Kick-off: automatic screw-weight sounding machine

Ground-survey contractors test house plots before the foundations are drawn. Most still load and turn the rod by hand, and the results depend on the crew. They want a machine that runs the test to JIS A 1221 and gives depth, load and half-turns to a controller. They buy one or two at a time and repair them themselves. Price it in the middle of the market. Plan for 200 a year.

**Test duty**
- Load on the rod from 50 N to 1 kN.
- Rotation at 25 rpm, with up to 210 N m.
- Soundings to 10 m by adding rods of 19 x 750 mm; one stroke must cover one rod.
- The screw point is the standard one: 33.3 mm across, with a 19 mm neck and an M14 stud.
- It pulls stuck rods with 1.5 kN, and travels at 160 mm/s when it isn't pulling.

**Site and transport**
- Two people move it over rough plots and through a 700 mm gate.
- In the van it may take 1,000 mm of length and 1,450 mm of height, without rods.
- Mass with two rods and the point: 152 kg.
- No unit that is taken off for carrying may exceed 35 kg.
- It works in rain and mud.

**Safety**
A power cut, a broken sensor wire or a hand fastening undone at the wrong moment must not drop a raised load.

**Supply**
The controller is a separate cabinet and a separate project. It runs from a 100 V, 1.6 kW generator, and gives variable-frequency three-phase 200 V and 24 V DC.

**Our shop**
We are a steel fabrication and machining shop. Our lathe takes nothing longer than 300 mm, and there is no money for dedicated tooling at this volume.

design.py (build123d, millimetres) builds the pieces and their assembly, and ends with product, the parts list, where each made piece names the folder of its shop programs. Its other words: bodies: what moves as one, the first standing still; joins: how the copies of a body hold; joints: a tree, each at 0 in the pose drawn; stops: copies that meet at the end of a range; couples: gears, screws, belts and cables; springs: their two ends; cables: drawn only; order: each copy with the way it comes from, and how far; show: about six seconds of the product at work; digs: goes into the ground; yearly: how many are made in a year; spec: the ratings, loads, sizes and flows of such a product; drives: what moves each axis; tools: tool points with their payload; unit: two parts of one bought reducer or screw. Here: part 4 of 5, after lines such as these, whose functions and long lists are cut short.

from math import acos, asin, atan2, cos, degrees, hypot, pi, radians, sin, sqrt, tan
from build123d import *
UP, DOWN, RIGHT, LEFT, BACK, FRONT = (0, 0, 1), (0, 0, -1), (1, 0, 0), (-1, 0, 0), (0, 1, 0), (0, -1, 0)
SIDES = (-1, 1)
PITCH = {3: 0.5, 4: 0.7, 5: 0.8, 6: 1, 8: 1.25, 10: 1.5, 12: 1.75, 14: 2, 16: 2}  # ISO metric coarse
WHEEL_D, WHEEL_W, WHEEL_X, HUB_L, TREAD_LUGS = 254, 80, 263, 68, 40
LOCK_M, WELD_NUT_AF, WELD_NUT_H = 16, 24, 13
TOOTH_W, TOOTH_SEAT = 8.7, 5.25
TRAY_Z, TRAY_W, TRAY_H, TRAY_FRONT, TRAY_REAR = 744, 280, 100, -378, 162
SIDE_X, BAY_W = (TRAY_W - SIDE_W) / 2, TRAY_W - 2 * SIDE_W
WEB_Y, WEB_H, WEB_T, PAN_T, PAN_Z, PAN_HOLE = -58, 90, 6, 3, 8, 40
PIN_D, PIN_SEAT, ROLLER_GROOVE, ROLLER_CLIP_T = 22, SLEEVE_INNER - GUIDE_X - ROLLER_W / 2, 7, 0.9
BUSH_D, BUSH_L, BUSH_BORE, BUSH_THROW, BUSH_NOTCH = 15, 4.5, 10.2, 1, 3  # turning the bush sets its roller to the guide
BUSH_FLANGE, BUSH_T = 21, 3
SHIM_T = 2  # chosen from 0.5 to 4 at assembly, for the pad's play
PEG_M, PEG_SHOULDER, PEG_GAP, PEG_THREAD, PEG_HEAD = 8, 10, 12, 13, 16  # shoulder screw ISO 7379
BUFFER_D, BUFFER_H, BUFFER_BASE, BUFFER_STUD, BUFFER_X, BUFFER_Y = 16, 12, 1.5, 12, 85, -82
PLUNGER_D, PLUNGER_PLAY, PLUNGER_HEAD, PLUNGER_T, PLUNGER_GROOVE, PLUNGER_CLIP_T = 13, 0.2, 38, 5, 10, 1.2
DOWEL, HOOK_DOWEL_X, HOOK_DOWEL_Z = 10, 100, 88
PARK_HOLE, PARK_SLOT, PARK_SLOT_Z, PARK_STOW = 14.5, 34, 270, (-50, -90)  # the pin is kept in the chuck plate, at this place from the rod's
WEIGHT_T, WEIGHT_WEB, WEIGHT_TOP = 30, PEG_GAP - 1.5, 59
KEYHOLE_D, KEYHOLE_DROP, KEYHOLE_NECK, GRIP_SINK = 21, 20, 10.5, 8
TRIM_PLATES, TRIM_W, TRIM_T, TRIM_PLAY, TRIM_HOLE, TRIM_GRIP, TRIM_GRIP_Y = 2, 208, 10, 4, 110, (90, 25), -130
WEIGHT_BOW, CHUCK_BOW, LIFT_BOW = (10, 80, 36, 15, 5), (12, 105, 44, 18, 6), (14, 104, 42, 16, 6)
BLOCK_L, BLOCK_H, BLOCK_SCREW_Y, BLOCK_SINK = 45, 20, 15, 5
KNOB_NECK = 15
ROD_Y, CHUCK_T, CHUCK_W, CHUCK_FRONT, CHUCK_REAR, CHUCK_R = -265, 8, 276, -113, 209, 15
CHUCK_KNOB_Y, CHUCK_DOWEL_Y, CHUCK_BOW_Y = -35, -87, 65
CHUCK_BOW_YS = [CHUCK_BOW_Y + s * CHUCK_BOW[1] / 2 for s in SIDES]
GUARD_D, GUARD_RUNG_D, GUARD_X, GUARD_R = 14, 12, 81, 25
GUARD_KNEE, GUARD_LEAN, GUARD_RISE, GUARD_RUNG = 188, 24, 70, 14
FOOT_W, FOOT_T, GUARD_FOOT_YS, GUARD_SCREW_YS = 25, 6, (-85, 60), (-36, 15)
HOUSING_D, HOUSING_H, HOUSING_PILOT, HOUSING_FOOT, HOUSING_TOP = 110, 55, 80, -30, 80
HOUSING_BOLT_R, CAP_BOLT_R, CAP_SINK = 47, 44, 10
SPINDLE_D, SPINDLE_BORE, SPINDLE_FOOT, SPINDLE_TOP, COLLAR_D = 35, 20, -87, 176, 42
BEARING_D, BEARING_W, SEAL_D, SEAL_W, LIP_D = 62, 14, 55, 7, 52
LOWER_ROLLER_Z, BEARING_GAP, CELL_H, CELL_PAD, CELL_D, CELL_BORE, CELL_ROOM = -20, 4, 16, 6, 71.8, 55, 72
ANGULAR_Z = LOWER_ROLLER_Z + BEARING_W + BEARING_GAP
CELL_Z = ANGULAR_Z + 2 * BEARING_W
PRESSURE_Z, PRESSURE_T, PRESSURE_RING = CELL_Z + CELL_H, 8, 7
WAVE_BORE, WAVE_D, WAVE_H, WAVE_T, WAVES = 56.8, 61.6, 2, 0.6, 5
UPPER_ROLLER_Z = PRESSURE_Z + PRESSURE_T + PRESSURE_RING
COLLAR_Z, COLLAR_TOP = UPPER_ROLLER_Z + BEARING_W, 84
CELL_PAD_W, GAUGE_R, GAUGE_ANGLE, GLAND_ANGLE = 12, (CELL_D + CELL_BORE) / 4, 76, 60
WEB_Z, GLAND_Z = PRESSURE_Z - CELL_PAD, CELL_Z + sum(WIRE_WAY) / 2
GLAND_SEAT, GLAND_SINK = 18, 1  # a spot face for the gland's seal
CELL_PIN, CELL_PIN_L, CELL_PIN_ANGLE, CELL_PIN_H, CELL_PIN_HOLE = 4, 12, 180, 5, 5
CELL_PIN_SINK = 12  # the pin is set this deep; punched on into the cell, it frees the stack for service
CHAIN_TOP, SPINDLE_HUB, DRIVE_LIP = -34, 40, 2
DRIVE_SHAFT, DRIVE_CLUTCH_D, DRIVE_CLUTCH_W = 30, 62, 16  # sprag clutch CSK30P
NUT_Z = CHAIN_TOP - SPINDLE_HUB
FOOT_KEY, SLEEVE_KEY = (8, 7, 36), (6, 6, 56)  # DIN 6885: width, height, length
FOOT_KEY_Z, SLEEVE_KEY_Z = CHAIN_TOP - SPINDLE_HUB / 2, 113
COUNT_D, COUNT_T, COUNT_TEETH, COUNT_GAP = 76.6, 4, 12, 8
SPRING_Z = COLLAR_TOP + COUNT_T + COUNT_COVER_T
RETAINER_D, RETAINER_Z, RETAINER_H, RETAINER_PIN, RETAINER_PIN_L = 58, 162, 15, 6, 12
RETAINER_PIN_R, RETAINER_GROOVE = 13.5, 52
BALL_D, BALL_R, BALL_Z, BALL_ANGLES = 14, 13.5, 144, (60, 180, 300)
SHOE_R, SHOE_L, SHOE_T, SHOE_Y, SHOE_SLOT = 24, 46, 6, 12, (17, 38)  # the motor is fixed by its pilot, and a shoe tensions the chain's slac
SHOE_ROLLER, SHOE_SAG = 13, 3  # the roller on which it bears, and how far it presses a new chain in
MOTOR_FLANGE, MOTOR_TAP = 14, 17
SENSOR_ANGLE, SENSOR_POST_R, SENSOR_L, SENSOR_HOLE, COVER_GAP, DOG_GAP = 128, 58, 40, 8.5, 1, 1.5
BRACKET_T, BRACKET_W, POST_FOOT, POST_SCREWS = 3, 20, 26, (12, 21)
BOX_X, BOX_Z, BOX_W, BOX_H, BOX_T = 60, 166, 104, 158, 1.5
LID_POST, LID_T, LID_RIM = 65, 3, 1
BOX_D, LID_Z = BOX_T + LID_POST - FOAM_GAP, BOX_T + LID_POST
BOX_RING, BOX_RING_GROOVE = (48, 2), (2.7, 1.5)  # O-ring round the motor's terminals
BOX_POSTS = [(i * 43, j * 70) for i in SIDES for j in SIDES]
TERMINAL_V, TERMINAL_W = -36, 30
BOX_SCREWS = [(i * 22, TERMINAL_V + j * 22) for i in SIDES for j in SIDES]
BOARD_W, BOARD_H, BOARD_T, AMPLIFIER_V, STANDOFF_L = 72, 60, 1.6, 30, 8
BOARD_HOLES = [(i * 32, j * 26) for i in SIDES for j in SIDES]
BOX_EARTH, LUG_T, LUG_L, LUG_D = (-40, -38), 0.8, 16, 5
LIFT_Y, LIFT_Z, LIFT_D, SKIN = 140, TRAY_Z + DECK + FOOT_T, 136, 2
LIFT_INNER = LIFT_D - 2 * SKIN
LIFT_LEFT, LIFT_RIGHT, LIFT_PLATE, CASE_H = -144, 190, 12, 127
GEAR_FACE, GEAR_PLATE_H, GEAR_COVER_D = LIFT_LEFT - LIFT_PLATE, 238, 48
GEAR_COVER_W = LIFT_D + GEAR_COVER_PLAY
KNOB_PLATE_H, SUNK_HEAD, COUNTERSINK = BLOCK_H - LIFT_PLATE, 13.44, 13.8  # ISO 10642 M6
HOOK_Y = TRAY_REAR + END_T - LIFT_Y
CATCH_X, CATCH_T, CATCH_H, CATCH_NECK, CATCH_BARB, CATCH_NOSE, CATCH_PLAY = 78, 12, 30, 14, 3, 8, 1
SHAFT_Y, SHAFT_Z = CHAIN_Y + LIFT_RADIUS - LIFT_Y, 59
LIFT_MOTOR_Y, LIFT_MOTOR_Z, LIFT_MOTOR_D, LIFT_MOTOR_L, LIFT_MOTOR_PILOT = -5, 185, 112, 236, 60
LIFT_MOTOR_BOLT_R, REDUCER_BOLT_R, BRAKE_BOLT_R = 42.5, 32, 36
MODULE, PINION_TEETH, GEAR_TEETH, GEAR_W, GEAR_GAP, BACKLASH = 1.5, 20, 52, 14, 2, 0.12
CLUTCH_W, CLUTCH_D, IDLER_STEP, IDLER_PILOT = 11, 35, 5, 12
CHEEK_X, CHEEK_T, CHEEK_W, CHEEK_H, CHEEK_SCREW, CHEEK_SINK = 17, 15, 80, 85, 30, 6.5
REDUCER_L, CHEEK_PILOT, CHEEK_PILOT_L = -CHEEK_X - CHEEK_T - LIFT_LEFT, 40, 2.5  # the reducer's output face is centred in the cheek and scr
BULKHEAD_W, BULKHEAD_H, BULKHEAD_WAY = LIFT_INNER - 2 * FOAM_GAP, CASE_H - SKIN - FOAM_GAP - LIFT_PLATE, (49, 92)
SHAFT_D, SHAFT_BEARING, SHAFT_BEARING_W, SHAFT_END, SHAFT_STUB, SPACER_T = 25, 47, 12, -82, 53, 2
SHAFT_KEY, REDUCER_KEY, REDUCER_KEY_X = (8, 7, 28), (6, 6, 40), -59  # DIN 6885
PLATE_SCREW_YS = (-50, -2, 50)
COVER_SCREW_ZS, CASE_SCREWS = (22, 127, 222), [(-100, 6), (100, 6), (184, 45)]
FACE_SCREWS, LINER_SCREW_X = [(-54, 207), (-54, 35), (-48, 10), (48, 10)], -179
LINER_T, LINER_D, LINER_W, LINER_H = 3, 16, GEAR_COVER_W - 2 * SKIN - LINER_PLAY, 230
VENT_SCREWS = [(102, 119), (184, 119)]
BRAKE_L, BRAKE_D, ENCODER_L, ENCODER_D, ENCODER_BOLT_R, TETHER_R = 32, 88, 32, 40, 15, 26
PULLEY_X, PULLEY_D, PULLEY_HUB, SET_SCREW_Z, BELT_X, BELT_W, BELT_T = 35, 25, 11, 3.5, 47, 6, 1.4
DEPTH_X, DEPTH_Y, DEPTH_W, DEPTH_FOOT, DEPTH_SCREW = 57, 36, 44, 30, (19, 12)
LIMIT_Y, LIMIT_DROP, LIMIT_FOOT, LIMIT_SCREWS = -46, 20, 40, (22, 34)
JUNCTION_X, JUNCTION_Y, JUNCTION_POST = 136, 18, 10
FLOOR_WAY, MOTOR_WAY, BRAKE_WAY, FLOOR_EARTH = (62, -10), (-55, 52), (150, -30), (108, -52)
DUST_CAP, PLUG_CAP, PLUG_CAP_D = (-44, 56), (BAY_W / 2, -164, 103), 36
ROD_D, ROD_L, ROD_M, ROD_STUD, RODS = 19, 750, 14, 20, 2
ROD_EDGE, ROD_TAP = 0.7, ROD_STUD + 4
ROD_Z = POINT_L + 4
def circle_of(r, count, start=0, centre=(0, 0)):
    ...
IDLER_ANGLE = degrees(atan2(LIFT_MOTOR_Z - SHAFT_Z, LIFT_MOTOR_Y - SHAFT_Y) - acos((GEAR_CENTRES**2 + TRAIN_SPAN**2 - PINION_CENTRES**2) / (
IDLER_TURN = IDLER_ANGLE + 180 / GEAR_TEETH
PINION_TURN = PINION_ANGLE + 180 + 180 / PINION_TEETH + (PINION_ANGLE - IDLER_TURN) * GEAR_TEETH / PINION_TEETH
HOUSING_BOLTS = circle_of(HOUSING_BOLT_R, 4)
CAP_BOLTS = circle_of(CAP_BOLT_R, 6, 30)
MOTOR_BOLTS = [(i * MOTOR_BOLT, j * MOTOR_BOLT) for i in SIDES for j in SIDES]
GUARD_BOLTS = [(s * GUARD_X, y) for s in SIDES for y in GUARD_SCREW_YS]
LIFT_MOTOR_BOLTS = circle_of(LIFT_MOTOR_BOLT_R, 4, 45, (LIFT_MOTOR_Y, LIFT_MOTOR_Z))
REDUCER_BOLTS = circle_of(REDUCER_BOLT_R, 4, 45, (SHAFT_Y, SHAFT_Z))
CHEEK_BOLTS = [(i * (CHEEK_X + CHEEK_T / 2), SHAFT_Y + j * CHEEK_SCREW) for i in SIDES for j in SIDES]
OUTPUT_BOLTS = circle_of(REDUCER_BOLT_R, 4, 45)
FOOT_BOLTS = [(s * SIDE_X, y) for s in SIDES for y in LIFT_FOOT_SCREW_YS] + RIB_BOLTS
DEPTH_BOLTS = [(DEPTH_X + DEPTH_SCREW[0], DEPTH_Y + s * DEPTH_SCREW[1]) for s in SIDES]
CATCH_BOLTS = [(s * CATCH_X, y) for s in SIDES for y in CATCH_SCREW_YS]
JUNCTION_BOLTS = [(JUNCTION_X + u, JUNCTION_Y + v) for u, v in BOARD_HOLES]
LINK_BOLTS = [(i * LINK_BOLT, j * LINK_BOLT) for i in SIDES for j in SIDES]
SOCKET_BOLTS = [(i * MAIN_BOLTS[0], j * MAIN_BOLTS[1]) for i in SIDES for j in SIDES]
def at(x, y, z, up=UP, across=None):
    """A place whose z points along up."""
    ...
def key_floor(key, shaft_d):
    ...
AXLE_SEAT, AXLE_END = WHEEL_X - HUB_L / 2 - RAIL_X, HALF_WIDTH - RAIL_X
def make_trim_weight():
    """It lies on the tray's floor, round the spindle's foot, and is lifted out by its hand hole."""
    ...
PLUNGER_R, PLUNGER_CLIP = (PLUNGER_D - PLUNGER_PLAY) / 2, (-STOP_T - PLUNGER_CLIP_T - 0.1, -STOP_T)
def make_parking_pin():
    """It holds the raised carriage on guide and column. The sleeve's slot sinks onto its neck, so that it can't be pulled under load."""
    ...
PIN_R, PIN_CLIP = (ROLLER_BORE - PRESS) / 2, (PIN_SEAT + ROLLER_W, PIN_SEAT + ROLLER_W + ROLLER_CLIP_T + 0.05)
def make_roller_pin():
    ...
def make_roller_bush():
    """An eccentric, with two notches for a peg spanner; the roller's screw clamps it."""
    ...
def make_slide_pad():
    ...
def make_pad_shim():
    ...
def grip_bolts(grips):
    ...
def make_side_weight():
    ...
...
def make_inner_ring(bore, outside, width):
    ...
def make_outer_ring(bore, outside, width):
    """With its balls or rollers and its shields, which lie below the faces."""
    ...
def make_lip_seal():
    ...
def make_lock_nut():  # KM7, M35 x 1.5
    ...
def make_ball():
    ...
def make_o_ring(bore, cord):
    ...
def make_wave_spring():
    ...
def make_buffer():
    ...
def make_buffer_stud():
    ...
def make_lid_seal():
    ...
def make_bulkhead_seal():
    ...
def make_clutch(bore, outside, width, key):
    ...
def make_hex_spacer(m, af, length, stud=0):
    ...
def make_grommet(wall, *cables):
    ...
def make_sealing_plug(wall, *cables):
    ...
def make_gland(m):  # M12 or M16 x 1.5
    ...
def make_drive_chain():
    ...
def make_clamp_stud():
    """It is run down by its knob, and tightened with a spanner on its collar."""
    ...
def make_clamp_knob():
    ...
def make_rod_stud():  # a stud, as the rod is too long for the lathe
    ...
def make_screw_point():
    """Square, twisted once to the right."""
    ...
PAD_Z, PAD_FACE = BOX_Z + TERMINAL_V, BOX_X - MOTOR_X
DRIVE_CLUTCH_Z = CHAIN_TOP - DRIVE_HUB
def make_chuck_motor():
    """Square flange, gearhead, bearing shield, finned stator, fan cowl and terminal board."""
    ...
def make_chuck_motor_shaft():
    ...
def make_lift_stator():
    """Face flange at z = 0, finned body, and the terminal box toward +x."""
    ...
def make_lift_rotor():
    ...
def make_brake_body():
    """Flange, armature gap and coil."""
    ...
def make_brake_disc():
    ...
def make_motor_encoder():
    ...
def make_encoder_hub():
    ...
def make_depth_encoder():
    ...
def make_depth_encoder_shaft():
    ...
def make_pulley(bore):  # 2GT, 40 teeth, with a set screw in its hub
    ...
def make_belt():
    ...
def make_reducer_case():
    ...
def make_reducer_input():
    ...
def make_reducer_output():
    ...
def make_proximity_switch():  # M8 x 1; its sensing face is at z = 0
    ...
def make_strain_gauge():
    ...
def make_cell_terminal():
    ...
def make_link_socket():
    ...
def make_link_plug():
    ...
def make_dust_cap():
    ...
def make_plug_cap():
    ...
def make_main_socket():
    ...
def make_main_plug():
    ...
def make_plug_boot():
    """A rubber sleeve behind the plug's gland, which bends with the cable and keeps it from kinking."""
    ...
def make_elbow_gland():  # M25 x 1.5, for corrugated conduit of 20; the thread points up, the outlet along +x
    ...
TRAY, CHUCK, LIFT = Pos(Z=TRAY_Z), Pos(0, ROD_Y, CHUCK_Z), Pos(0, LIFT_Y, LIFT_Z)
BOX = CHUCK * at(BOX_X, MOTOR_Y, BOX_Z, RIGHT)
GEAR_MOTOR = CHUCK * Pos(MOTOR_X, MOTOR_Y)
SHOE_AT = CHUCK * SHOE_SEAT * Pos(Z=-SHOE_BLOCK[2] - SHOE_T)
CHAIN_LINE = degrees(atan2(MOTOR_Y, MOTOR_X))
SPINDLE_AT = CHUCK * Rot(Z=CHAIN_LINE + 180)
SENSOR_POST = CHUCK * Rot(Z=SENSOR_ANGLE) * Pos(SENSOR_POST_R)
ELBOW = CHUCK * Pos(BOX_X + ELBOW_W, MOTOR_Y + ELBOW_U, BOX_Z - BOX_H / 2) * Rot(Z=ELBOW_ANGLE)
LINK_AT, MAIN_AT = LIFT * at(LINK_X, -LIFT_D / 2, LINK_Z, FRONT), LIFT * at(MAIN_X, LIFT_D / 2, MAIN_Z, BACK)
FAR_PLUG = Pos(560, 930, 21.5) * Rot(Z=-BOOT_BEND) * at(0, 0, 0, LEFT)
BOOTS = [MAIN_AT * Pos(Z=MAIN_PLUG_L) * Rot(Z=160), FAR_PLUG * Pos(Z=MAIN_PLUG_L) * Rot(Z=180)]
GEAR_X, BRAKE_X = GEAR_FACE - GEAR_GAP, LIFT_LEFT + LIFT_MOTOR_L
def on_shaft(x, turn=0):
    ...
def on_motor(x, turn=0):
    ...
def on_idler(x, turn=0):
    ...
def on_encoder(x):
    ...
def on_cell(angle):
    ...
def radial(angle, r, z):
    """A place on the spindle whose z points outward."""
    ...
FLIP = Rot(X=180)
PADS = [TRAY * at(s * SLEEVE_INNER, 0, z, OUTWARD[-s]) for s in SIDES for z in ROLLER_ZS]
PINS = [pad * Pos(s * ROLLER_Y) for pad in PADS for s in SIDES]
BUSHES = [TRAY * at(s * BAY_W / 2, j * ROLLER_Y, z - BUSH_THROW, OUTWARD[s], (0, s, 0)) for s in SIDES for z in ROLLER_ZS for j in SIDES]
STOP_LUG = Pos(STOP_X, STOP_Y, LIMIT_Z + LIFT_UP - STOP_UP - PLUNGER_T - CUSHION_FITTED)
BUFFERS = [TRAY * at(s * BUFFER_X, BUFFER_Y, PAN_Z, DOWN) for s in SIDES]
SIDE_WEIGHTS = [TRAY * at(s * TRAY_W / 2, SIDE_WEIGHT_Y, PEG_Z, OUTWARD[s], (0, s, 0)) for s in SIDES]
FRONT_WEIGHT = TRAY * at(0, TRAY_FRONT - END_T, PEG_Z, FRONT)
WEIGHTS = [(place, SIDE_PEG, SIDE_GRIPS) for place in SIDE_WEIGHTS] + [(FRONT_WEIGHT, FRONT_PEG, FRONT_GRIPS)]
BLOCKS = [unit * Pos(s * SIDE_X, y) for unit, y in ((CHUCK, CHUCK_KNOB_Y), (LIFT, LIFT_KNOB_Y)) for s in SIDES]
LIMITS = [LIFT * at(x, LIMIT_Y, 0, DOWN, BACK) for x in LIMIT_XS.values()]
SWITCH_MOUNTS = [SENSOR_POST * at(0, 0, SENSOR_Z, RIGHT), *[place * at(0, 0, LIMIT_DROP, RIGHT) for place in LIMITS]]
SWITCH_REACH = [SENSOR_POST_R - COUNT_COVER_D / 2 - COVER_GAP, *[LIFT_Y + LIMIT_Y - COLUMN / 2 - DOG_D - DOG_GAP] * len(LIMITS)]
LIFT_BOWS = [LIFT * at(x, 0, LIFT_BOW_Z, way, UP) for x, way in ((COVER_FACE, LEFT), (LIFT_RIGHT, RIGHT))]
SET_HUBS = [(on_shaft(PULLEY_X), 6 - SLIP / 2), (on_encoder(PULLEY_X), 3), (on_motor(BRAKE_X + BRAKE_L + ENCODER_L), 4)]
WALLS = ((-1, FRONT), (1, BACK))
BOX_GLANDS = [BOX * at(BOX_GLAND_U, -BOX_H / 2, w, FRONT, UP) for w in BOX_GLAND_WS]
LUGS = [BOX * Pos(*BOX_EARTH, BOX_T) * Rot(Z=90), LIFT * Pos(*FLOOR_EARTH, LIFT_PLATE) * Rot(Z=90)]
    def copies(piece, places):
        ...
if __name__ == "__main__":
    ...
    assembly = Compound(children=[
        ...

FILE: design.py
        STOP_LUG * Pos(Z=PLUNGER_CLIP[0]) * Rot(Z=-90) * make_clip(PLUNGER_GROOVE, 20, PLUNGER_CLIP_T),  # Plunger clip-1
        *copies(make_buffer(), BUFFERS),  # Buffer
        *copies(make_buffer_stud(), BUFFERS),  # Buffer stud
        *copies(make_nut(6, 10, 5.2, 1.8), [place * Pos(Z=-PAN_T) * FLIP for place in BUFFERS]),  # Buffer nut
        *copies(make_trim_weight(), [TRAY * Pos(0, ROD_Y, PAN_Z + PAN_T + k * TRIM_T) for k in range(TRIM_PLATES)]),  # Trim weight
        *copies(make_pad_shim(), PADS),  # Pad shim
        *copies(make_slide_pad(), [pad * Pos(Z=SHIM_T) for pad in PADS]),  # Slide pad
        *copies(make_roller_pin(), PINS),  # Roller pin
        *copies(make_track_roller(), [pin * Pos(Z=PIN_SEAT) for pin in PINS]),  # Guide roller
        *copies(make_clip(ROLLER_GROOVE, 14, ROLLER_CLIP_T), [pin * Pos(Z=PIN_CLIP[0]) * Rot(Z=90) for pin in PINS]),  # Roller clip
        *copies(make_roller_bush(), BUSHES),  # Roller bush
        *copies(make_cap_screw(10, 20), [bush * Pos(0, BUSH_THROW, BUSH_T) for bush in BUSHES]),  # Roller screw
        *copies(make_dowel(DOWEL, 20), [TRAY * Pos(s * SIDE_X, ROD_Y + CHUCK_DOWEL_Y, TRAY_H) for s in SIDES]),  # Deck dowel
        *copies(make_dowel(DOWEL, 16), [TRAY * at(s * HOOK_DOWEL_X, TRAY_REAR, HOOK_DOWEL_Z, BACK) for s in SIDES]),  # Hook dowel
        *copies(make_side_weight(), SIDE_WEIGHTS),  # Side weight
        FRONT_WEIGHT * make_front_weight(),  # Front weight-1
        *copies(make_weight_handle(), [place * Pos(u, v, WEIGHT_T) for place, _, grips in WEIGHTS for u, v in grips]),  # Weight handle
        *copies(make_cap_screw(5, 30), [place * Pos(u, v, GRIP_SINK) * FLIP for place, _, grips in WEIGHTS for u, v in grip_bolts(grips)]),  # Weight handle screw
        *copies(make_shoulder_screw(), [place * Pos(s * peg) for place, peg, _ in WEIGHTS for s in SIDES]),  # Weight peg
        *copies(make_knob_block(), BLOCKS[:2]),  # Knob block
        *copies(make_knob_plate(), [block * Pos(Z=LIFT_PLATE) for block in BLOCKS[2:]]),  # Knob plate
        *copies(make_cap_screw(4, 20), [block * Pos(0, s * BLOCK_SCREW_Y, BLOCK_H - BLOCK_SINK) for block in BLOCKS for s in SIDES]),  # Block screw
        *copies(make_clamp_stud(), [block * Pos(Z=BLOCK_H) for block in BLOCKS]),  # Clamp stud
        *copies(make_clamp_knob(), [block * Pos(Z=BLOCK_H + KNOB_NECK) for block in BLOCKS]),  # Clamp knob

        CHUCK * make_chuck_plate(),  # Chuck plate-1
        CHUCK * Pos(*PARK_STOW) * make_parking_pin(),  # Parking pin-1
        *copies(make_chuck_handle(), [CHUCK * Pos(s * SIDE_X, CHUCK_BOW_Y) for s in SIDES]),  # Chuck handle
        *copies(make_cap_screw(6, 20), [CHUCK * at(s * SIDE_X, y, -CHUCK_T, DOWN) for s in SIDES for y in CHUCK_BOW_YS]),  # Chuck handle screw
        CHUCK * make_guard_hoop(),  # Guard hoop-1
        CHUCK * Pos(0, *on_lean(GUARD_RUNG)) * Rot(X=-GUARD_LEAN) * make_guard_rung(),  # Guard rung-1
        *copies(make_guard_arm(), [CHUCK * Pos(s * GUARD_X) for s in SIDES]),  # Guard arm
        *copies(make_guard_foot(), [CHUCK * Pos(s * GUARD_X) for s in SIDES]),  # Guard foot
        *copies(make_cap_screw(6, 14), [CHUCK * at(u, v, -CHUCK_T, DOWN) for u, v in GUARD_BOLTS]),  # Guard screw
        CHUCK * make_spindle_housing(),  # Spindle housing-1
        *copies(make_cap_screw(8, 20), [CHUCK * at(u, v, -CHUCK_T, DOWN) for u, v in HOUSING_BOLTS]),  # Housing screw
        CHUCK * make_housing_cap(),  # Housing cap-1
        *copies(make_cap_screw(6, 25), [CHUCK * Pos(u, v, HOUSING_TOP - CAP_SINK) for u, v in CAP_BOLTS]),  # Cap screw
        *copies(make_lip_seal(), [CHUCK * Pos(Z=HOUSING_FOOT), CHUCK * Pos(Z=HOUSING_TOP) * FLIP]),  # Lip seal
        *copies(make_inner_ring(SPINDLE_D, BEARING_D, BEARING_W), [CHUCK * Pos(Z=z) for z in (LOWER_ROLLER_Z, UPPER_ROLLER_Z)]),  # Roller bearing inner
        *copies(make_outer_ring(SPINDLE_D, BEARING_D, BEARING_W), [CHUCK * Pos(Z=z) for z in (LOWER_ROLLER_Z, UPPER_ROLLER_Z)]),  # Roller bearing outer
        *copies(make_inner_ring(SPINDLE_D, BEARING_D, BEARING_W), [CHUCK * Pos(Z=ANGULAR_Z + k * BEARING_W) for k in range(2)]),  # Angular bearing inner
        *copies(make_outer_ring(SPINDLE_D, BEARING_D, BEARING_W), [CHUCK * Pos(Z=ANGULAR_Z + k * BEARING_W) for k in range(2)]),  # Angular bearing outer
        CHUCK * Pos(Z=LOWER_ROLLER_Z + BEARING_W) * make_outer_spacer(),  # Outer spacer-1
        CHUCK * Pos(Z=ANGULAR_Z - WAVE_H) * make_wave_spring(),  # Wave spring-1
        CHUCK * Pos(Z=LOWER_ROLLER_Z + BEARING_W) * make_short_spacer(),  # Short spacer-1
        CHUCK * Pos(Z=CELL_Z) * make_long_spacer(),  # Long spacer-1
        CHUCK * Pos(Z=CHAIN_TOP) * make_seal_sleeve(),  # Seal sleeve-1
        CHUCK * Pos(Z=CELL_Z) * make_load_cell(),  # Load cell-1
        *copies(make_strain_gauge(), [on_cell(GAUGE_ANGLE + 120 * k) for k in range(3)]),  # Strain gauge
        on_cell(GLAND_ANGLE) * make_cell_terminal(),  # Cell terminal-1
        CHUCK * Rot(Z=CELL_PIN_ANGLE) * at(HOUSING_D / 2 - CELL_PIN_SINK, 0, CELL_Z + CELL_PIN_H, LEFT) * make_dowel(CELL_PIN, CELL_PIN_L),  # Cell pin-1
        CHUCK * Pos(Z=PRESSURE_Z) * make_pressure_plate(),  # Pressure plate-1
        CHUCK * Rot(Z=GLAND_ANGLE) * at(HOUSING_D / 2 - GLAND_SINK, 0, GLAND_Z, RIGHT) * make_gland(12),  # Cell gland-1
        SPINDLE_AT * make_spindle(),  # Spindle-1
        SPINDLE_AT * Pos(key_floor(FOOT_KEY, SPINDLE_D), 0, FOOT_KEY_Z) * make_key(FOOT_KEY),  # Spindle key-1
        SPINDLE_AT * Pos(Z=CHAIN_TOP) * make_spindle_sprocket(),  # Spindle sprocket-1
        SPINDLE_AT * Pos(Z=NUT_Z - 8) * make_lock_nut(),  # Spindle nut-1
        SPINDLE_AT * Pos(key_floor(SLEEVE_KEY, SPINDLE_D), 0, SLEEVE_KEY_Z) * make_key(SLEEVE_KEY),  # Sleeve key-1
        SPINDLE_AT * Pos(Z=COLLAR_TOP) * make_count_wheel(),  # Count wheel-1
        SPINDLE_AT * Pos(Z=COLLAR_TOP + COUNT_T) * make_count_cover(),  # Count cover-1
        SPINDLE_AT * Pos(Z=SPRING_Z) * make_chuck_spring(),  # Chuck spring-1
        SPINDLE_AT * make_chuck_sleeve(),  # Chuck sleeve-1
        *copies(make_ball(), [radial(angle, BALL_R, BALL_Z) for angle in BALL_ANGLES]),  # Chuck ball
        SPINDLE_AT * Pos(Z=RETAINER_Z) * make_retainer(),  # Retainer-1
        *copies(make_dowel(RETAINER_PIN, RETAINER_PIN_L), [radial(angle, RETAINER_PIN_R, RETAINER_PIN_Z) for angle in RETAINER_PIN_ANGLES]),  # Retainer pin
        SPINDLE_AT * Pos(Z=RETAINER_PIN_Z) * make_o_ring(RETAINER_GROOVE, 3),  # Retainer ring-1
        GEAR_MOTOR * make_chuck_motor(),  # Chuck motor-1
        GEAR_MOTOR * make_chuck_motor_shaft(),  # Chuck motor shaft-1
        *copies(make_washer(8.4, 16, 1.6), MOTOR_SEATS := [GEAR_MOTOR * at(u, v, -CHUCK_T, DOWN) for u, v in MOTOR_BOLTS]),  # Chuck motor washer
        *copies(make_cap_screw(8, 22), [seat * Pos(Z=1.6) for seat in MOTOR_SEATS]),  # Chuck motor screw
        GEAR_MOTOR * Pos(Z=DRIVE_CLUTCH_Z) * make_clutch(DRIVE_SHAFT, DRIVE_CLUTCH_D, DRIVE_CLUTCH_W, 8),  # Chuck clutch-1
        GEAR_MOTOR * Pos(Z=CHAIN_TOP) * Rot(Z=CHAIN_LINE) * make_drive_sprocket(),  # Drive sprocket-1
        GEAR_MOTOR * Pos(Z=DRIVE_CLUTCH_Z - 2) * make_washer(8.4, 36, 2),  # Drive washer-1
        GEAR_MOTOR * at(0, 0, DRIVE_CLUTCH_Z - 2, DOWN) * make_cap_screw(8, 16),  # Drive screw-1
        CHUCK * Pos(Z=CHAIN_TOP - TOOTH_W / 2) * make_drive_chain(),  # Drive chain-1
        SHOE_AT * Pos(Z=SHOE_T) * make_shoe_block(),  # Shoe block-1
        SHOE_AT * Pos(-SHOE_SAG - SHOE_SLOT[0]) * make_chain_shoe(),  # Chain shoe-1
        *copies(make_washer(6.4, 12, 1.6), SHOE_SEATS := [SHOE_AT * at(0, s * SHOE_Y, 0, DOWN) for s in SIDES]),  # Shoe washer
        *copies(make_cap_screw(6, 40), [seat * Pos(Z=1.6) for seat in SHOE_SEATS]),  # Shoe screw
        SENSOR_POST * make_sensor_post(),  # Sensor post-1
        *copies(make_cap_screw(4, 10), [SENSOR_POST * Pos(x, 0, BRACKET_T) for x in POST_SCREWS]),  # Post screw
        *copies(make_proximity_switch(), [place * Pos(Z=-reach) for place, reach in zip(SWITCH_MOUNTS, SWITCH_REACH)]),  # Proximity switch
        *copies(make_nut(8, 13, 4), [place * Pos(Z=z) for place in SWITCH_MOUNTS for z in (BRACKET_T, -4)]),  # Switch nut
        BOX * make_grey_box(),  # Grey box-1
        BOX * at(0, BOX_H / 2, 0, FRONT) * make_box_top(),  # Box top-1
        BOX * at(0, BOX_T - BOX_H / 2, 0, FRONT) * make_box_bottom(),  # Box bottom-1
        BOX * Pos(0, TERMINAL_V, BOX_RING[1] / 2 - BOX_RING_GROOVE[1]) * make_o_ring(*BOX_RING),  # Box seal-1
        *copies(make_cap_screw(5, 10), [BOX * Pos(u, v, BOX_T) for u, v in BOX_SCREWS]),  # Box screw
        *copies(make_hex_spacer(4, 7, LID_POST), [BOX * Pos(u, v, BOX_T) for u, v in BOX_POSTS]),  # Lid post
        *copies(make_button_screw(4, 8), [BOX * at(u, v, 0, DOWN) for u, v in BOX_POSTS]),  # Lid post screw
        BOX * Pos(Z=LID_Z) * make_box_lid(),  # Box lid-1
        BOX * Pos(Z=LID_Z) * make_lid_seal(),  # Lid seal-1
        *copies(make_button_screw(4, 10), [BOX * Pos(u, v, LID_Z + LID_T) for u, v in BOX_POSTS]),  # Lid screw
        *copies(make_washer(3, 4.2, STANDOFF_L), [BOX * Pos(u, AMPLIFIER_V + v) for u, v in BOARD_HOLES]),  # Board standoff
        BOX * Pos(0, AMPLIFIER_V, STANDOFF_L) * make_amplifier_board(),  # Amplifier board-1
        *copies(make_cap_screw(3, 6), [BOX * Pos(u, AMPLIFIER_V + v, STANDOFF_L + BOARD_T) for u, v in BOARD_HOLES]),  # Amplifier screw
        BOX * Pos(*BOX_EARTH) * make_earth_stud(),  # Earth stud-1
        *copies(make_ring_terminal(), LUGS),  # Earth terminal
        LUGS[0] * Pos(Z=LUG_T) * make_nut(4, 7, 3.2, 1.8),  # Earth nut-1
        LUGS[1] * Pos(Z=LUG_T) * make_cap_screw(4, 10),  # Earth screw-1
        ELBOW * make_elbow_gland(),  # Elbow gland-1
        ELBOW * Pos(Z=BOX_T) * make_nut(25, 30, 5),  # Elbow nut-1
        *copies(make_gland(12), BOX_GLANDS),  # Box gland
        *copies(make_nut(12, 15, 3), [gland * at(0, 0, -BOX_T, DOWN) for gland in BOX_GLANDS]),  # Box gland nut
        LINK_AT * make_link_plug(),  # Link plug-1
        LIFT * at(*PLUG_CAP, RIGHT) * make_plug_cap(),  # Plug cap-1

        *copies(make_lift_foot(), [LIFT * Pos(s * SIDE_X) for s in SIDES]),  # Lift foot
        LIFT * at(0, HOOK_Y + FOOT_T, -FOOT_T, FRONT) * make_lift_hook(),  # Lift hook-1
        LIFT * make_hook_rib(),  # Hook rib-1
        LIFT * make_lift_floor(),  # Lift floor-1
        *copies(make_sunk_screw(16), [LIFT * at(u, v, (COUNTERSINK - SUNK_HEAD) / 2 - FOOT_T, DOWN) for u, v in FOOT_BOLTS]),  # Foot screw
        *copies(make_tray_catch(), [LIFT * at(s * CATCH_X - CATCH_T / 2, 0, 0, RIGHT) for s in SIDES]),  # Tray catch
        *copies(make_cap_screw(6, 40), [LIFT * at(u, v, -CATCH_H, DOWN) for u, v in CATCH_BOLTS]),  # Catch screw
        LIFT * Pos(*FLOOR_WAY) * make_sealing_plug(LIFT_PLATE, 3, 3, 3),  # Floor grommet-1
        LIFT * at(-CHEEK_X, SHAFT_Y, SHAFT_Z, LEFT, FRONT) * make_bearing_cheek(),  # Bearing cheek-1
        on_shaft(CHEEK_X) * make_bulkhead(),  # Bulkhead-1
        LIFT * at(CHEEK_X + CHEEK_T / 2, 0, LIFT_PLATE, RIGHT) * make_bulkhead_seal(),  # Bulkhead seal-1
        LIFT * at(0, *BULKHEAD_WAY, RIGHT) * make_cable_duct(),  # Cable duct-1
        LIFT * at(DUCT_TOP - CHEEK_T, *BULKHEAD_WAY, RIGHT) * make_sealing_plug(CHEEK_T, 8),  # Bulkhead grommet-1
        *copies(make_cap_screw(6, 25), [LIFT * at(u, v, 0, DOWN) for u, v in CHEEK_BOLTS]),  # Cheek screw
        *copies(make_inner_ring(SHAFT_D, SHAFT_BEARING, SHAFT_BEARING_W), [on_shaft(x) for x in (-SHAFT_SEAT, CHEEK_X)]),  # Shaft bearing inner
        *copies(make_outer_ring(SHAFT_D, SHAFT_BEARING, SHAFT_BEARING_W), [on_shaft(x) for x in (-SHAFT_SEAT, CHEEK_X)]),  # Shaft bearing outer
        on_shaft(0, LIFT_TURN) * make_sprocket_shaft(),  # Sprocket shaft-1
        on_shaft(0, LIFT_TURN) * make_lift_sprocket(),  # Lift sprocket-1
        on_shaft(0, LIFT_TURN) * Pos(key_floor(SHAFT_KEY, SHAFT_D)) * make_key(SHAFT_KEY),  # Sprocket key-1
        on_shaft(REDUCER_KEY_X, LIFT_TURN) * Pos(key_floor(REDUCER_KEY, 20)) * make_key(REDUCER_KEY),  # Reducer key-1
        *copies(make_shaft_spacer(), [on_shaft(x) for x in (-CHEEK_X, LIFT_HUB)]),  # Shaft spacer
        on_shaft(-SHAFT_SEAT - CIRCLIP_T) * make_clip(23.9, 30, CIRCLIP_T),  # Shaft circlip-1
        on_shaft(LIFT_LEFT) * make_reducer_case(),  # Reducer case-1
        on_shaft(LIFT_LEFT) * make_reducer_input(),  # Reducer input-1

        on_shaft(LIFT_LEFT, LIFT_TURN) * make_reducer_output(),  # Reducer output-1
        LIFT * at(GEAR_FACE, 0, 0, RIGHT) * make_gear_plate(),  # Gear plate-1
        *copies(make_cap_screw(6, 25), [LIFT * at(GEAR_FACE, y, LIFT_PLATE / 2, LEFT) for y in PLATE_SCREW_YS]),  # Gear plate screw
        *copies(make_cap_screw(6, 16), [LIFT * at(GEAR_FACE + 6, y, z, LEFT) for y, z in REDUCER_BOLTS]),  # Reducer screw
        *copies(make_cap_screw(6, 20), [on_shaft(-CHEEK_X - CHEEK_SINK) * Pos(u, v) for u, v in OUTPUT_BOLTS]),  # Output screw
        on_motor(LIFT_LEFT) * make_lift_stator(),  # Lift stator-1
        on_motor(LIFT_LEFT, PINION_TURN) * make_lift_rotor(),  # Lift rotor-1
        *copies(make_cap_screw(6, 16), [LIFT * at(GEAR_FACE + 6, y, z, LEFT) for y, z in LIFT_MOTOR_BOLTS]),  # Lift motor screw
        on_motor(GEAR_X, PINION_TURN) * make_pinion(),  # Pinion-1
        on_idler(GEAR_FACE) * make_idler_pin(),  # Idler pin-1
        on_idler(GEAR_X - GEAR_W) * make_inner_ring(15, CLUTCH_D, CLUTCH_W),  # Idler bearing inner-1
        on_idler(GEAR_X - GEAR_W) * make_outer_ring(15, CLUTCH_D, CLUTCH_W),  # Idler bearing outer-1
        on_idler(GEAR_X, IDLER_TURN) * make_idler(),  # Idler-1
        on_shaft(GEAR_X, IDLER_ANGLE) * make_clutch_gear(),  # Clutch gear-1
        *copies(make_clutch(15, CLUTCH_D, CLUTCH_W, 5), [on_shaft(GEAR_X - CLUTCH_HUB + k * CLUTCH_W) for k in range(2)]),  # Lift clutch
        *copies(make_washer(5.3, 20, 1.5), GEAR_ENDS := [place * FLIP for place in (on_motor(GEAR_X - GEAR_W), on_idler(GEAR_X - GEAR_W), on_shaft(GEAR_X - CLUTCH_HUB))]),  # Gear washer
        *copies(make_button_screw(5, 10), [place * Pos(Z=1.5) for place in GEAR_ENDS]),  # Gear screw
        on_motor(BRAKE_X) * make_brake_body(),  # Brake body-1
        on_motor(BRAKE_X, PINION_TURN) * make_brake_disc(),  # Brake disc-1
        *copies(make_cap_screw(4, 40), [on_motor(BRAKE_X + BRAKE_L) * Pos(u, v) for u, v in circle_of(BRAKE_BOLT_R, 3, 90)]),  # Brake screw
        on_motor(BRAKE_X + BRAKE_L) * make_motor_encoder(),  # Motor encoder-1
        on_motor(BRAKE_X + BRAKE_L) * make_encoder_hub(),  # Motor encoder hub-1
        *copies(make_cap_screw(3, 6), [on_motor(BRAKE_X + BRAKE_L + 1) * Pos(0, s * TETHER_R) for s in SIDES]),  # Tether screw
        LIFT * Pos(DEPTH_X, DEPTH_Y, LIFT_PLATE) * make_encoder_bracket(),  # Encoder bracket-1
        *copies(make_cap_screw(3, 16), [LIFT * at(u, v, 0, DOWN) for u, v in DEPTH_BOLTS]),  # Bracket screw
        on_encoder(DEPTH_X + BRACKET_T) * make_depth_encoder(),  # Depth encoder-1
        on_encoder(DEPTH_X + BRACKET_T) * make_depth_encoder_shaft(),  # Depth encoder shaft-1
        *copies(make_cap_screw(3, 8), [on_encoder(DEPTH_X) * Pos(u, v) * FLIP for u, v in circle_of(ENCODER_BOLT_R, 3, 90)]),  # Encoder screw
        on_shaft(PULLEY_X) * make_pulley(12),  # Shaft pulley-1
        on_encoder(PULLEY_X) * make_pulley(6),  # Encoder pulley-1
        *copies(make_set_screw(4, 5), [place * at(0, r + 5, SET_SCREW_Z, BACK) for place, r in SET_HUBS]),  # Set screw
        LIFT * at(BELT_X, (SHAFT_Y + DEPTH_Y) / 2, SHAFT_Z, RIGHT) * make_belt(),  # Encoder belt-1
        *copies(make_limit_bracket(), LIMITS),  # Limit bracket
        *copies(make_cap_screw(4, 10), [place * Pos(x, 0, BRACKET_T) for place in LIMITS for x in LIMIT_SCREWS]),  # Limit screw
        *copies(make_hex_spacer(3, 5.5, JUNCTION_POST, 6), [LIFT * Pos(u, v, LIFT_PLATE) for u, v in JUNCTION_BOLTS]),  # Junction post
        LIFT * Pos(JUNCTION_X, JUNCTION_Y, LIFT_PLATE + JUNCTION_POST) * make_junction_board(),  # Junction board-1
        *copies(make_cap_screw(3, 6), [LIFT * Pos(u, v, LIFT_PLATE + JUNCTION_POST + BOARD_T) for u, v in JUNCTION_BOLTS]),  # Junction screw
        LIFT * make_lift_housing(),  # Lift housing-1
        *copies(make_button_screw(4, 10), [LIFT * at(x, s * LIFT_D / 2, z, way) for s, way in WALLS for x, z in CASE_SCREWS]),  # Housing wall screw
        LIFT * Pos(*MOTOR_WAY, CASE_H) * make_gland(16),  # Motor gland-1
        LIFT * at(*MOTOR_WAY, CASE_H - SKIN, DOWN) * make_nut(16, 19, 3),  # Motor gland nut-1
        LIFT * Pos(*BRAKE_WAY, CASE_H - SKIN) * make_grommet(SKIN, 4, 4),  # Lift grommet-1
        LINK_AT * make_link_socket(),  # Link socket-1
        *copies(make_cap_screw(3, 10), [LINK_AT * Pos(u, v, 3) for u, v in LINK_BOLTS]),  # Link socket screw
        *copies(make_nut(3, 5.5, 2.4, 1.6), [LINK_AT * at(u, v, -SKIN, DOWN) for u, v in LINK_BOLTS]),  # Link socket nut
        MAIN_AT * make_main_socket(),  # Main socket-1
        *copies(make_cap_screw(4, 12), [MAIN_AT * Pos(u, v, 4) for u, v in SOCKET_BOLTS]),  # Main socket screw
        *copies(make_nut(4, 7, 3.2, 1.8), [MAIN_AT * at(u, v, -SKIN, DOWN) for u, v in SOCKET_BOLTS]),  # Main socket nut
        *copies(make_main_plug(), [MAIN_AT, FAR_PLUG]),  # Main plug
        *copies(make_plug_boot(), BOOTS),  # Plug boot
        LIFT * at(LIFT_RIGHT - LIFT_PLATE, 0, 0, RIGHT) * make_end_plate(),  # End plate-1
        LIFT * at(COVER_FACE, 0, GEAR_PLATE_H / 2, RIGHT) * make_gear_cover(),  # Gear cover-1
        LIFT * at(COVER_FACE + SKIN, 0, GEAR_PLATE_H / 2, RIGHT) * make_cover_liner(),  # Cover liner-1
        *copies(make_button_screw(4, 8), [LIFT * at(LINER_SCREW_X, s * GEAR_COVER_W / 2, z, way) for s, way in WALLS for z in COVER_SCREW_ZS]),  # Liner screw
        *copies(make_button_screw(4, 8), [LIFT * at(COVER_FACE, y, z, LEFT) for y, z in FACE_SCREWS]),  # Face screw
        *copies(make_button_screw(4, 10), [LIFT * at(LIFT_LEFT - LIFT_PLATE / 2, s * GEAR_COVER_W / 2, z, way) for s, way in WALLS for z in COVER_SCREW_ZS]),  # Gear cover screw
        LIFT * at(VENT_FACE, 0, 0, LEFT, FRONT) * make_vented_cover(),  # Vented cover-1
        *copies(make_button_screw(4, 10), [LIFT * at(x, s * VENT_HALF, z, way) for s, way in WALLS for x, z in VENT_SCREWS]),  # Vented cover screw
        *copies(make_clinch_nut(), [LIFT * at(VENT_SCREWS[0][0], s * LIFT_INNER / 2, VENT_SCREWS[0][1], way) * FLIP for s, way in WALLS]),  # Clinch nut
        *copies(make_lift_handle(), LIFT_BOWS),  # Lift handle
        *copies(make_cap_screw(6, 16), [LIFT_BOWS[0] * at(0, s * LIFT_BOW[1] / 2, -SKIN - LINER_T, DOWN) for s in SIDES]),  # Left handle screw
        *copies(make_cap_screw(6, 22), [LIFT_BOWS[1] * at(0, s * LIFT_BOW[1] / 2, -LIFT_PLATE, DOWN) for s in SIDES]),  # Right handle screw
        LIFT * at(LIFT_RIGHT, *DUST_CAP, RIGHT) * make_dust_cap(),  # Dust cap-1

        *copies(make_rod(), [Pos(0, ROD_Y, ROD_Z + k * ROD_L) * Rot(Z=CHAIN_LINE + 180 + BALL_ANGLES[0]) for k in range(RODS)]),  # Rod
        *copies(make_rod_stud(), [Pos(0, ROD_Y, ROD_Z + (k + 1) * ROD_L + ROD_STUD) for k in range(RODS)]),  # Rod stud
        Pos(0, ROD_Y, ROD_Z) * make_screw_point(),  # Screw point-1
    ])


# ---------------------------------------------------------------- product


def each(name, *numbers):
    return [f"{name}-{k}" for k in numbers]


def first(name, count):
    return each(name, *range(1, count + 1))


def ones(*names):
    return [f"{name}-1" for name in names]


def spot(place, x=0, y=0, z=0):
    return list((place * Pos(x, y, z)).position)


def heading(place, way=UP):
    return [b - a for a, b in zip(spot(place), spot(place, *way))]


def thread(d, start, end, male=False, pitch=None):
    return {"male": male, "d": d, "pitch": pitch or PITCH[d], "from": list(start), "to": list(end)}


def made(material, finish, *names):
    return {name: {"folder": name.lower().replace(" ", "_"), "material": material, "finish": finish} for name in names}


def standard(size, *names):
    return {name: {"bought": size} for name in names}


def unit(title, material, finish, grams, **more):
    return {"bought": title, "material": material, "finish": finish, "grams": grams, **more}


S235, DC01, C45, ALLOY, CASE, ALUMINIUM = "mild steel S235", "steel DC01", "steel C45", "alloy steel 42CrMo4", "case-hardening steel 16MnCr5", "aluminium 6061-T6"
ORANGE, BLUE, GREY, BLACK, YELLOW = "#f58a2e paint", "#27335f paint", "#a9adb0 paint", "#2a2a2c paint", "#ecc43c plastic"
CHUCK_MOTOR = "induction gear motor 200 V 550 W, 36:1, flange mounted, with thermal protector"
LIFT_MOTOR = "induction vector motor 200 V 400 W, two shaft ends, with thermal protector"
REDUCER_NAME = "planetary reducer 80 mm, 32:1, 160 N m, hollow output, face mounted"
BRAKE, MOTOR_ENCODER, DEPTH_ENCODER = "spring-applied brake 24 V 20 W, 4 N m, with varistor", "hollow-shaft encoder 24 V 1 W, 1024 pulses, line driver", "rotary encoder 24 V 1 W, 1000 pulses"
WHEEL, LOCK_KNOB, CLAMP_KNOB = "pneumatic wheel 3.50-4", "knob screw M16 with dog point", "knob screw M8 with hexagon collar"
NU1007, B7007 = "cylindrical roller bearing NU1007, 35 x 62 x 14", "angular-contact ball bearing 7007, 35 x 62 x 14"
MAIN_PLUG = "heavy-duty cable plug 10B with gland and boot, 42 pins and earth, 250 V 10 A, IP65"
BUFFER = "polyurethane buffer 16 x 12, 90 Shore A, with stud M6 x 12"

PIECES = {
    **made(S235, ORANGE, "Base rail", "Mouth bar", "Cross member", "Front bar", "Rod fork", "Socket post", "Post collar", "Post head", "Wheel arm", "Arm heel", "Wheel upright", "Upright cap", "Axle",
           "Column tube", "Column cap", "Cross handle", "Handle plug", "Guide cap", "Limit dog", "Stop dog", "Chain anchor", "Tension block",
           "Tray side", "Tray front", "Tray rear", "Tray web", "Tray floor", "Deck strip", "Peg boss", "Sleeve half", "Sleeve top", "Stop lug", "Side weight", "Front weight", "Trim weight",
           "Chuck plate", "Sensor post"),
    **made("structural steel S355", "#57524f steel", "Guide"),
    **made(S235, "zinc steel", "Chain tensioner", "Knob block", "Knob plate", "Lift foot", "Lift hook", "Hook rib", "Tray catch", "Encoder bracket", "Limit bracket", "Pad shim", "Cover liner",
           "Chain shoe", "Shoe block"),
    **made(C45, "zinc steel", "Roller bush", "Plunger", "Parking pin"),
    **made(S235, "chrome", "Weight handle"),
    **made(S235, BLACK, "Chuck handle", "Lift handle"),
    **made(S235, BLUE, "Guard hoop", "Guard rung", "Guard arm", "Guard foot"),
    **made(S235, "blackened steel", "Count wheel"),
    **made(DC01, ORANGE, "Lift housing", "Gear cover", "Vented cover"),
    **made(DC01, GREY, "Grey box", "Box top", "Box bottom", "Box lid"),
    **made(C45, "blackened steel", "Lock cup", "Spindle housing", "Roller pin", "Spindle sprocket", "Drive sprocket", "Lift sprocket"),
    **made(C45, "steel", "Outer spacer", "Short spacer", "Long spacer", "Seal sleeve", "Pressure plate", "Shaft spacer", "Idler pin"),
    **made(ALLOY, "steel", "Load cell", "Sprocket shaft"),
    **made(ALLOY, "#b8bbbe steel", "Retainer"),
    **made(ALLOY, "#6b6257 steel", "Rod"),
    **made(CASE, "blackened steel", "Spindle", "Chuck sleeve"),
    **made(CASE, "steel", "Pinion", "Idler", "Clutch gear"),
    **made(ALUMINIUM, "aluminium", "Housing cap", "Lift floor", "Gear plate", "Bearing cheek", "Bulkhead", "Cable duct"),
    **made(ALUMINIUM, ORANGE, "End plate"),
    **made("acetal (POM)", "white plastic", "Slide pad"),
    **made("acetal (POM)", "black plastic", "Count cover"),
    **made("spring steel", "blackened steel", "Chuck spring"),
    **made("FR4", "green plastic", "Amplifier board", "Junction board"),
    **standard("ISO4762 M3x6", "Amplifier screw", "Tether screw", "Junction screw"),
    **standard("ISO4762 M3x8", "Encoder screw"),
    **standard("ISO4762 M3x10", "Link socket screw"),
    **standard("ISO4762 M3x16", "Bracket screw"),
    **standard("ISO4762 M4x10", "Post screw", "Limit screw", "Earth screw"),
    **standard("ISO4762 M4x12", "Main socket screw"),
    **standard("ISO4762 M4x20", "Block screw"),
    **standard("ISO4762 M4x40", "Brake screw"),
    **standard("ISO4762 M5x10", "Box screw"),
    **standard("ISO4762 M5x30", "Weight handle screw"),
    **standard("ISO4762 M6x14", "Guard screw"),
    **standard("ISO4762 M6x16", "Reducer screw", "Lift motor screw", "Left handle screw"),
    **standard("ISO4762 M6x20", "Chuck handle screw", "Output screw"),
    **standard("ISO4762 M6x22", "Right handle screw"),
    **standard("ISO4762 M6x25", "Cap screw", "Cheek screw", "Gear plate screw"),
    **standard("ISO4762 M6x40", "Tension screw", "Catch screw", "Shoe screw"),
    **standard("ISO4762 M8x16", "Drive screw"),
    **standard("ISO4762 M8x20", "Housing screw"),
    **standard("ISO4762 M8x22", "Chuck motor screw"),
    **{name: {"bought": "ISO4762 M10x20", "finish": "zinc steel"} for name in ("Column lock screw", "Roller screw")},
    **standard("ISO10642 M6x16", "Foot screw"),
    **standard("ISO4026 M4x5", "Set screw"),
    **standard("ISO7380 M4x8", "Lid post screw", "Liner screw", "Face screw"),
    **standard("ISO7380 M4x10", "Lid screw", "Housing wall screw", "Gear cover screw", "Vented cover screw"),
    **standard("ISO7380 M5x10", "Gear screw"),
    **standard("ISO7380 M6x20", "Column screw"),
    **standard("ISO7089 M6", "Shoe washer"),
    **standard("ISO7089 M8", "Chuck motor washer"),
    **standard("ISO7089 M12", "Axle washer"),
    **standard("ISO10511 M3", "Link socket nut"),
    **standard("ISO10511 M4", "Main socket nut", "Earth nut"),
    **standard("ISO7040 M6", "Buffer nut"),
    **standard("ISO10511 M12x1.25", "Axle nut"),
    **standard("ISO4035 M6", "Tension nut"),
    **standard("ISO4035 M8x1", "Switch nut"),
    **standard("ISO2338 4x12", "Cell pin"),
    **standard("ISO2338 6x12", "Retainer pin"),
    **standard("ISO2338 10x16", "Hook dowel"),
    **standard("ISO2338 10x20", "Deck dowel"),
    **standard("DIN6799 7", "Roller clip"),
    **standard("DIN6799 10", "Plunger clip"),
    **standard("BEARING 6004", "Wheel bearing inner", "Wheel bearing outer"),
    **standard("BEARING 6005", "Shaft bearing inner", "Shaft bearing outer"),
    **standard("BEARING 6202", "Idler bearing inner", "Idler bearing outer"),
    **standard("BALL 14", "Chuck ball"),
    **standard("ORING 52x3", "Retainer ring"),
    **standard("ORING 48x2", "Box seal"),
    **standard("GLAND M12", "Cell gland", "Box gland"),
    **standard("GLAND M16", "Motor gland"),
    **standard("STANDOFF M3x8", "Board standoff"),
    **standard("STUD M4x10", "Earth stud"),
    **standard("CLINCH M4", "Clinch nut"),
    "Connecting link": unit("pin link of a connecting link ISO 10A", "steel", "blackened steel", 12),
    "Link cover": unit("cover plate of a connecting link ISO 10A", "steel", "blackened steel", 5),
    "Link clip": unit("spring clip of a connecting link ISO 10A", "spring steel", "blackened steel", 1, flexible=True),
    "Guide roller": unit("sealed track roller NATR8-PP-X, 8 x 24 x 15", "bearing steel 100Cr6", "steel", 41),
    "Weight peg": unit("shoulder screw ISO 7379 10 x 12, M8, grade 12.9", ALLOY, "blackened steel", 22, threads=[thread(PEG_M, (0, 0, 0), (0, 0, -PEG_THREAD), True)]),
    "Buffer": unit(BUFFER, "TPU", "black rubber", 3),
    "Buffer stud": unit(BUFFER, "steel", "zinc steel", 5, threads=[thread(6, (0, 0, 0), (0, 0, -BUFFER_STUD), True)]),
    "Cushion": unit("polyurethane spring ISO 10069-1, 32 x 13.5 x 63, 90 Shore A", "TPU", "#a8392b rubber", 50),
    "Wave spring": unit("wave spring 56.8 x 61.6 x 0.6, free 3.5, 170 N at 2", "spring steel", "blackened steel", 2, flexible=True),
    "Rod stud": unit("stud M14 x 40, grade 12.9", ALLOY, "blackened steel", 42, threads=[thread(ROD_M, (0, 0, 0), (0, 0, -2 * ROD_STUD), True)]),
    "Weld nut": unit("weld nut DIN 929 M16", S235, ORANGE, 29, threads=[thread(LOCK_M, (0, 0, 0), (0, 0, WELD_NUT_H))]),
    "Lock stud": unit(LOCK_KNOB, "steel", "zinc steel", 62, threads=[thread(LOCK_M, (0, 0, 0), (0, 0, 25), True)]),
    "Lock knob": unit(LOCK_KNOB, "PA6", YELLOW, 14),
    "Clamp stud": unit(CLAMP_KNOB, "steel", "zinc steel", 30, threads=[thread(8, (0, 0, -38), (0, 0, -20), True)]),
    "Clamp knob": unit(CLAMP_KNOB, "PA6", YELLOW, 5),
    "Tyre": unit(WHEEL, "rubber", "#3b3b3d rubber", 900),
    "Wheel rim": unit(WHEEL, "steel", "zinc steel", 650),
    "Lift chain": unit("roller chain ISO 10A, 59 links", "steel", "blackened steel", 970),
    "Drive chain": unit("roller chain ISO 10A, 42 links with the connecting link", "steel", "blackened steel", 690),
    "Roller bearing inner": unit(NU1007, "bearing steel 100Cr6", "steel", 55),
    "Roller bearing outer": unit(NU1007, "bearing steel 100Cr6", "steel", 115),
    "Angular bearing inner": unit(B7007, "bearing steel 100Cr6", "steel", 50),
    "Angular bearing outer": unit(B7007, "bearing steel 100Cr6", "steel", 105),
    "Lip seal": unit("shaft seal 42 x 55 x 7", "rubber NBR", "black rubber", 12),
    "Spindle nut": unit("lock nut KM7, M35 x 1.5, self-locking", "steel", "steel", 60, threads=[thread(35, (0, 0, 0), (0, 0, 8), pitch=1.5)]),
    "Spindle key": unit("parallel key DIN 6885 A 8 x 7 x 36", C45, "steel", 15),
    "Sleeve key": unit("parallel key DIN 6885 A 6 x 6 x 56", C45, "steel", 15),
    "Sprocket key": unit("parallel key DIN 6885 A 8 x 7 x 28", C45, "steel", 12),
    "Reducer key": unit("parallel key DIN 6885 A 6 x 6 x 40", C45, "steel", 11),
    "Shaft circlip": unit("circlip DIN 471 25 x 1.2", "spring steel", "blackened steel", 2, flexible=True),
    "Drive washer": unit("washer 8.4 x 36 x 2", "steel", "zinc steel", 15),
    "Gear washer": unit("washer 5.3 x 20 x 1.5", "steel", "zinc steel", 3),
    "Chuck clutch": unit("one-way sprag clutch CSK30P, 30 x 62 x 16, 138 N m", "bearing steel 100Cr6", "steel", 210),
    "Lift clutch": unit("one-way sprag clutch CSK15P, 15 x 35 x 11, 17 N m", "bearing steel 100Cr6", "steel", 60),
    "Chuck motor": unit(CHUCK_MOTOR, "aluminium", "#9fa3a7 paint", 8800, threads=[thread(8, (u, v, 0), (u, v, MOTOR_TAP)) for u, v in MOTOR_BOLTS]
                        + [thread(5, (PAD_FACE, u, BOX_Z + v), (PAD_FACE - 11, u, BOX_Z + v)) for u, v in BOX_SCREWS]),
    "Chuck motor shaft": unit(CHUCK_MOTOR, "steel", "steel", 760, threads=[thread(8, (0, 0, DRIVE_CLUTCH_Z), (0, 0, DRIVE_CLUTCH_Z + 19))]),
    "Lift stator": unit(LIFT_MOTOR, "aluminium", "#b4b7bb paint", 4800, threads=[thread(6, (u, v, 0), (u, v, 13)) for u, v in circle_of(LIFT_MOTOR_BOLT_R, 4, 45)]
                        + [thread(4, (u, v, LIFT_MOTOR_L), (u, v, LIFT_MOTOR_L - 11)) for u, v in circle_of(BRAKE_BOLT_R, 3, 90)]),
    "Lift rotor": unit(LIFT_MOTOR, "steel", "steel", 2200, threads=[thread(5, (0, 0, -LIFT_PLATE - GEAR_GAP - GEAR_W), (0, 0, 12 - LIFT_PLATE - GEAR_GAP - GEAR_W))]),
    "Reducer case": unit(REDUCER_NAME, "steel", "blackened steel", 1500, threads=[thread(6, (u, v, a), (u, v, b)) for u, v in OUTPUT_BOLTS for a, b in ((0, 13), (REDUCER_L, REDUCER_L - 14))]),
    "Reducer input": unit(REDUCER_NAME, "steel", "steel", 450, threads=[thread(5, (0, 0, -LIFT_PLATE - GEAR_GAP - CLUTCH_HUB), (0, 0, 12 - LIFT_PLATE - GEAR_GAP - CLUTCH_HUB))]),
    "Reducer output": unit(REDUCER_NAME, "steel", "steel", 650),
    "Brake body": unit(BRAKE, "steel", "blackened steel", 800, threads=[thread(3, (0, s * TETHER_R, BRAKE_L), (0, s * TETHER_R, BRAKE_L - 8)) for s in SIDES]),
    "Brake disc": unit(BRAKE, "steel", "steel", 90),
    "Motor encoder": unit(MOTOR_ENCODER, "aluminium", "black plastic", 90),
    "Motor encoder hub": unit(MOTOR_ENCODER, "stainless steel 304", "steel", 25, threads=[thread(4, (0, 9, ENCODER_L + SET_SCREW_Z), (0, 4, ENCODER_L + SET_SCREW_Z))]),
    "Depth encoder": unit(DEPTH_ENCODER, "aluminium", "black plastic", 90, threads=[thread(3, (u, v, 0), (u, v, 7)) for u, v in circle_of(ENCODER_BOLT_R, 3, 90)]),
    "Depth encoder shaft": unit(DEPTH_ENCODER, "stainless steel 304", "steel", 12),
    "Shaft pulley": unit("timing pulley 2GT, 40 teeth, bore 12", "aluminium", "aluminium", 16, threads=[thread(4, (0, PULLEY_HUB, SET_SCREW_Z), (0, 6, SET_SCREW_Z))]),
    "Encoder pulley": unit("timing pulley 2GT, 40 teeth, bore 6", "aluminium", "aluminium", 20, threads=[thread(4, (0, PULLEY_HUB, SET_SCREW_Z), (0, 3, SET_SCREW_Z))]),
    "Encoder belt": unit("timing belt 200-2GT-6", "rubber", "black rubber", 2),
    "Proximity switch": unit("inductive proximity switch M8, normally closed, range 4 mm, 24 V 0.3 W", "brass", "chrome", 15, threads=[thread(8, (0, 0, 0), (0, 0, SENSOR_L - 6), True, 1)]),
    "Strain gauge": unit("foil strain gauge, full bridge of 1000 ohm", "polyimide", "#b9772d plastic", 0.1),
    "Cell terminal": unit("bondable solder terminal, four pads", "polyimide", "#b9772d plastic", 0.1),
    "Lid post": unit("hexagon spacer M4 x 65", "steel", "zinc steel", 18, threads=[thread(4, (0, 0, 0), (0, 0, 10)), thread(4, (0, 0, LID_POST), (0, 0, LID_POST - 10))]),
    "Junction post": unit("hexagon spacer M3 x 10 with stud", "brass", "brass", 2, threads=[thread(3, (0, 0, 0), (0, 0, -6), True), thread(3, (0, 0, JUNCTION_POST), (0, 0, JUNCTION_POST - 7.5))]),
    "Elbow gland": unit("elbow gland M25 x 1.5 for corrugated conduit of 20, IP66", "zinc", "zinc steel", 110, threads=[thread(25, (0, 0, 0), (0, 0, 10), True, 1.5)]),
    "Elbow nut": unit("gland lock nut M25 x 1.5", "brass", "zinc steel", 12, threads=[thread(25, (0, 0, 0), (0, 0, 5), pitch=1.5)]),
    "Box gland nut": unit("gland lock nut M12 x 1.5", "brass", "zinc steel", 2, threads=[thread(12, (0, 0, 0), (0, 0, 3), pitch=1.5)]),
    "Motor gland nut": unit("gland lock nut M16 x 1.5", "brass", "zinc steel", 3, threads=[thread(16, (0, 0, 0), (0, 0, 3), pitch=1.5)]),
    "Lift grommet": unit("sealing grommet 14 x 2, for two cables of 4", "rubber EPDM", "black rubber", 1),
    "Floor grommet": unit("sealing plug for a hole of 14 x 12 and three cables of 3", "rubber EPDM", "black rubber", 3),
    "Bulkhead grommet": unit("sealing plug for a hole of 14 x 15 and a cable of 8", "rubber EPDM", "black rubber", 3),
    "Lid seal": unit("self-adhesive EPDM foam strip 5 x 3", "foam", "black rubber", 1),
    "Bulkhead seal": unit("self-adhesive EPDM foam strip 12 x 3", "foam", "black rubber", 2),
    "Earth terminal": unit("ring terminal M4 for 1.5 mm2", "copper", "tin", 1),
    "Link socket": unit("round panel socket with flange gasket, 12 pins, 250 V 13 A, keyed, IP65", "aluminium", "#3a3a38 paint", 55, threads=[thread(32, (0, 0, 20), (0, 0, 4), True, 1.5)]),
    "Link plug": unit("round plug with conduit adapter, 12 pins, 250 V 13 A, keyed, IP65", "aluminium", "aluminium", 140, threads=[thread(32, (0, 0, 8), (0, 0, 20), pitch=1.5)]),
    "Dust cap": unit("dust cap for the round socket, on a cord", "rubber", "black rubber", 15),
    "Plug cap": unit("dust cap for the round plug, on a strap", "LDPE", YELLOW, 6),
    "Main socket": unit("heavy-duty panel socket 10B with latches and flange gasket, 42 pins and earth, 250 V 10 A, IP65", "aluminium", "#8f9498 paint", 150),
    "Main plug": unit(MAIN_PLUG, "aluminium", "#8f9498 paint", 260),
    "Plug boot": unit(MAIN_PLUG, "rubber EPDM", "black rubber", 32),
    "Screw point": unit("screw point JIS A 1221, hardened and tempered to 45 HRC", C45, "steel", 430, threads=[thread(ROD_M, (0, 0, 0), (0, 0, ROD_STUD), True)]),
}
PIECES["Axle"]["threads"] = [thread(12, (0, 0, AXLE_SEAT + HUB_L + 2), (0, 0, AXLE_END), True, 1.25)]
PIECES["Rod"]["threads"] = [thread(ROD_M, (0, 0, 0), (0, 0, ROD_TAP)), thread(ROD_M, (0, 0, ROD_L), (0, 0, ROD_L - ROD_TAP))]

ARM_PARTS = ("Wheel arm", "Arm heel", "Wheel upright", "Upright cap", "Axle", "Axle washer", "Axle nut")
TRAY_WELDMENT = [*first("Tray side", 2), *ones("Tray front", "Tray rear", "Tray web", "Tray floor", "Sleeve top", "Stop lug"), *first("Deck strip", 2), *first("Peg boss", 4), *first("Sleeve half", 2)]
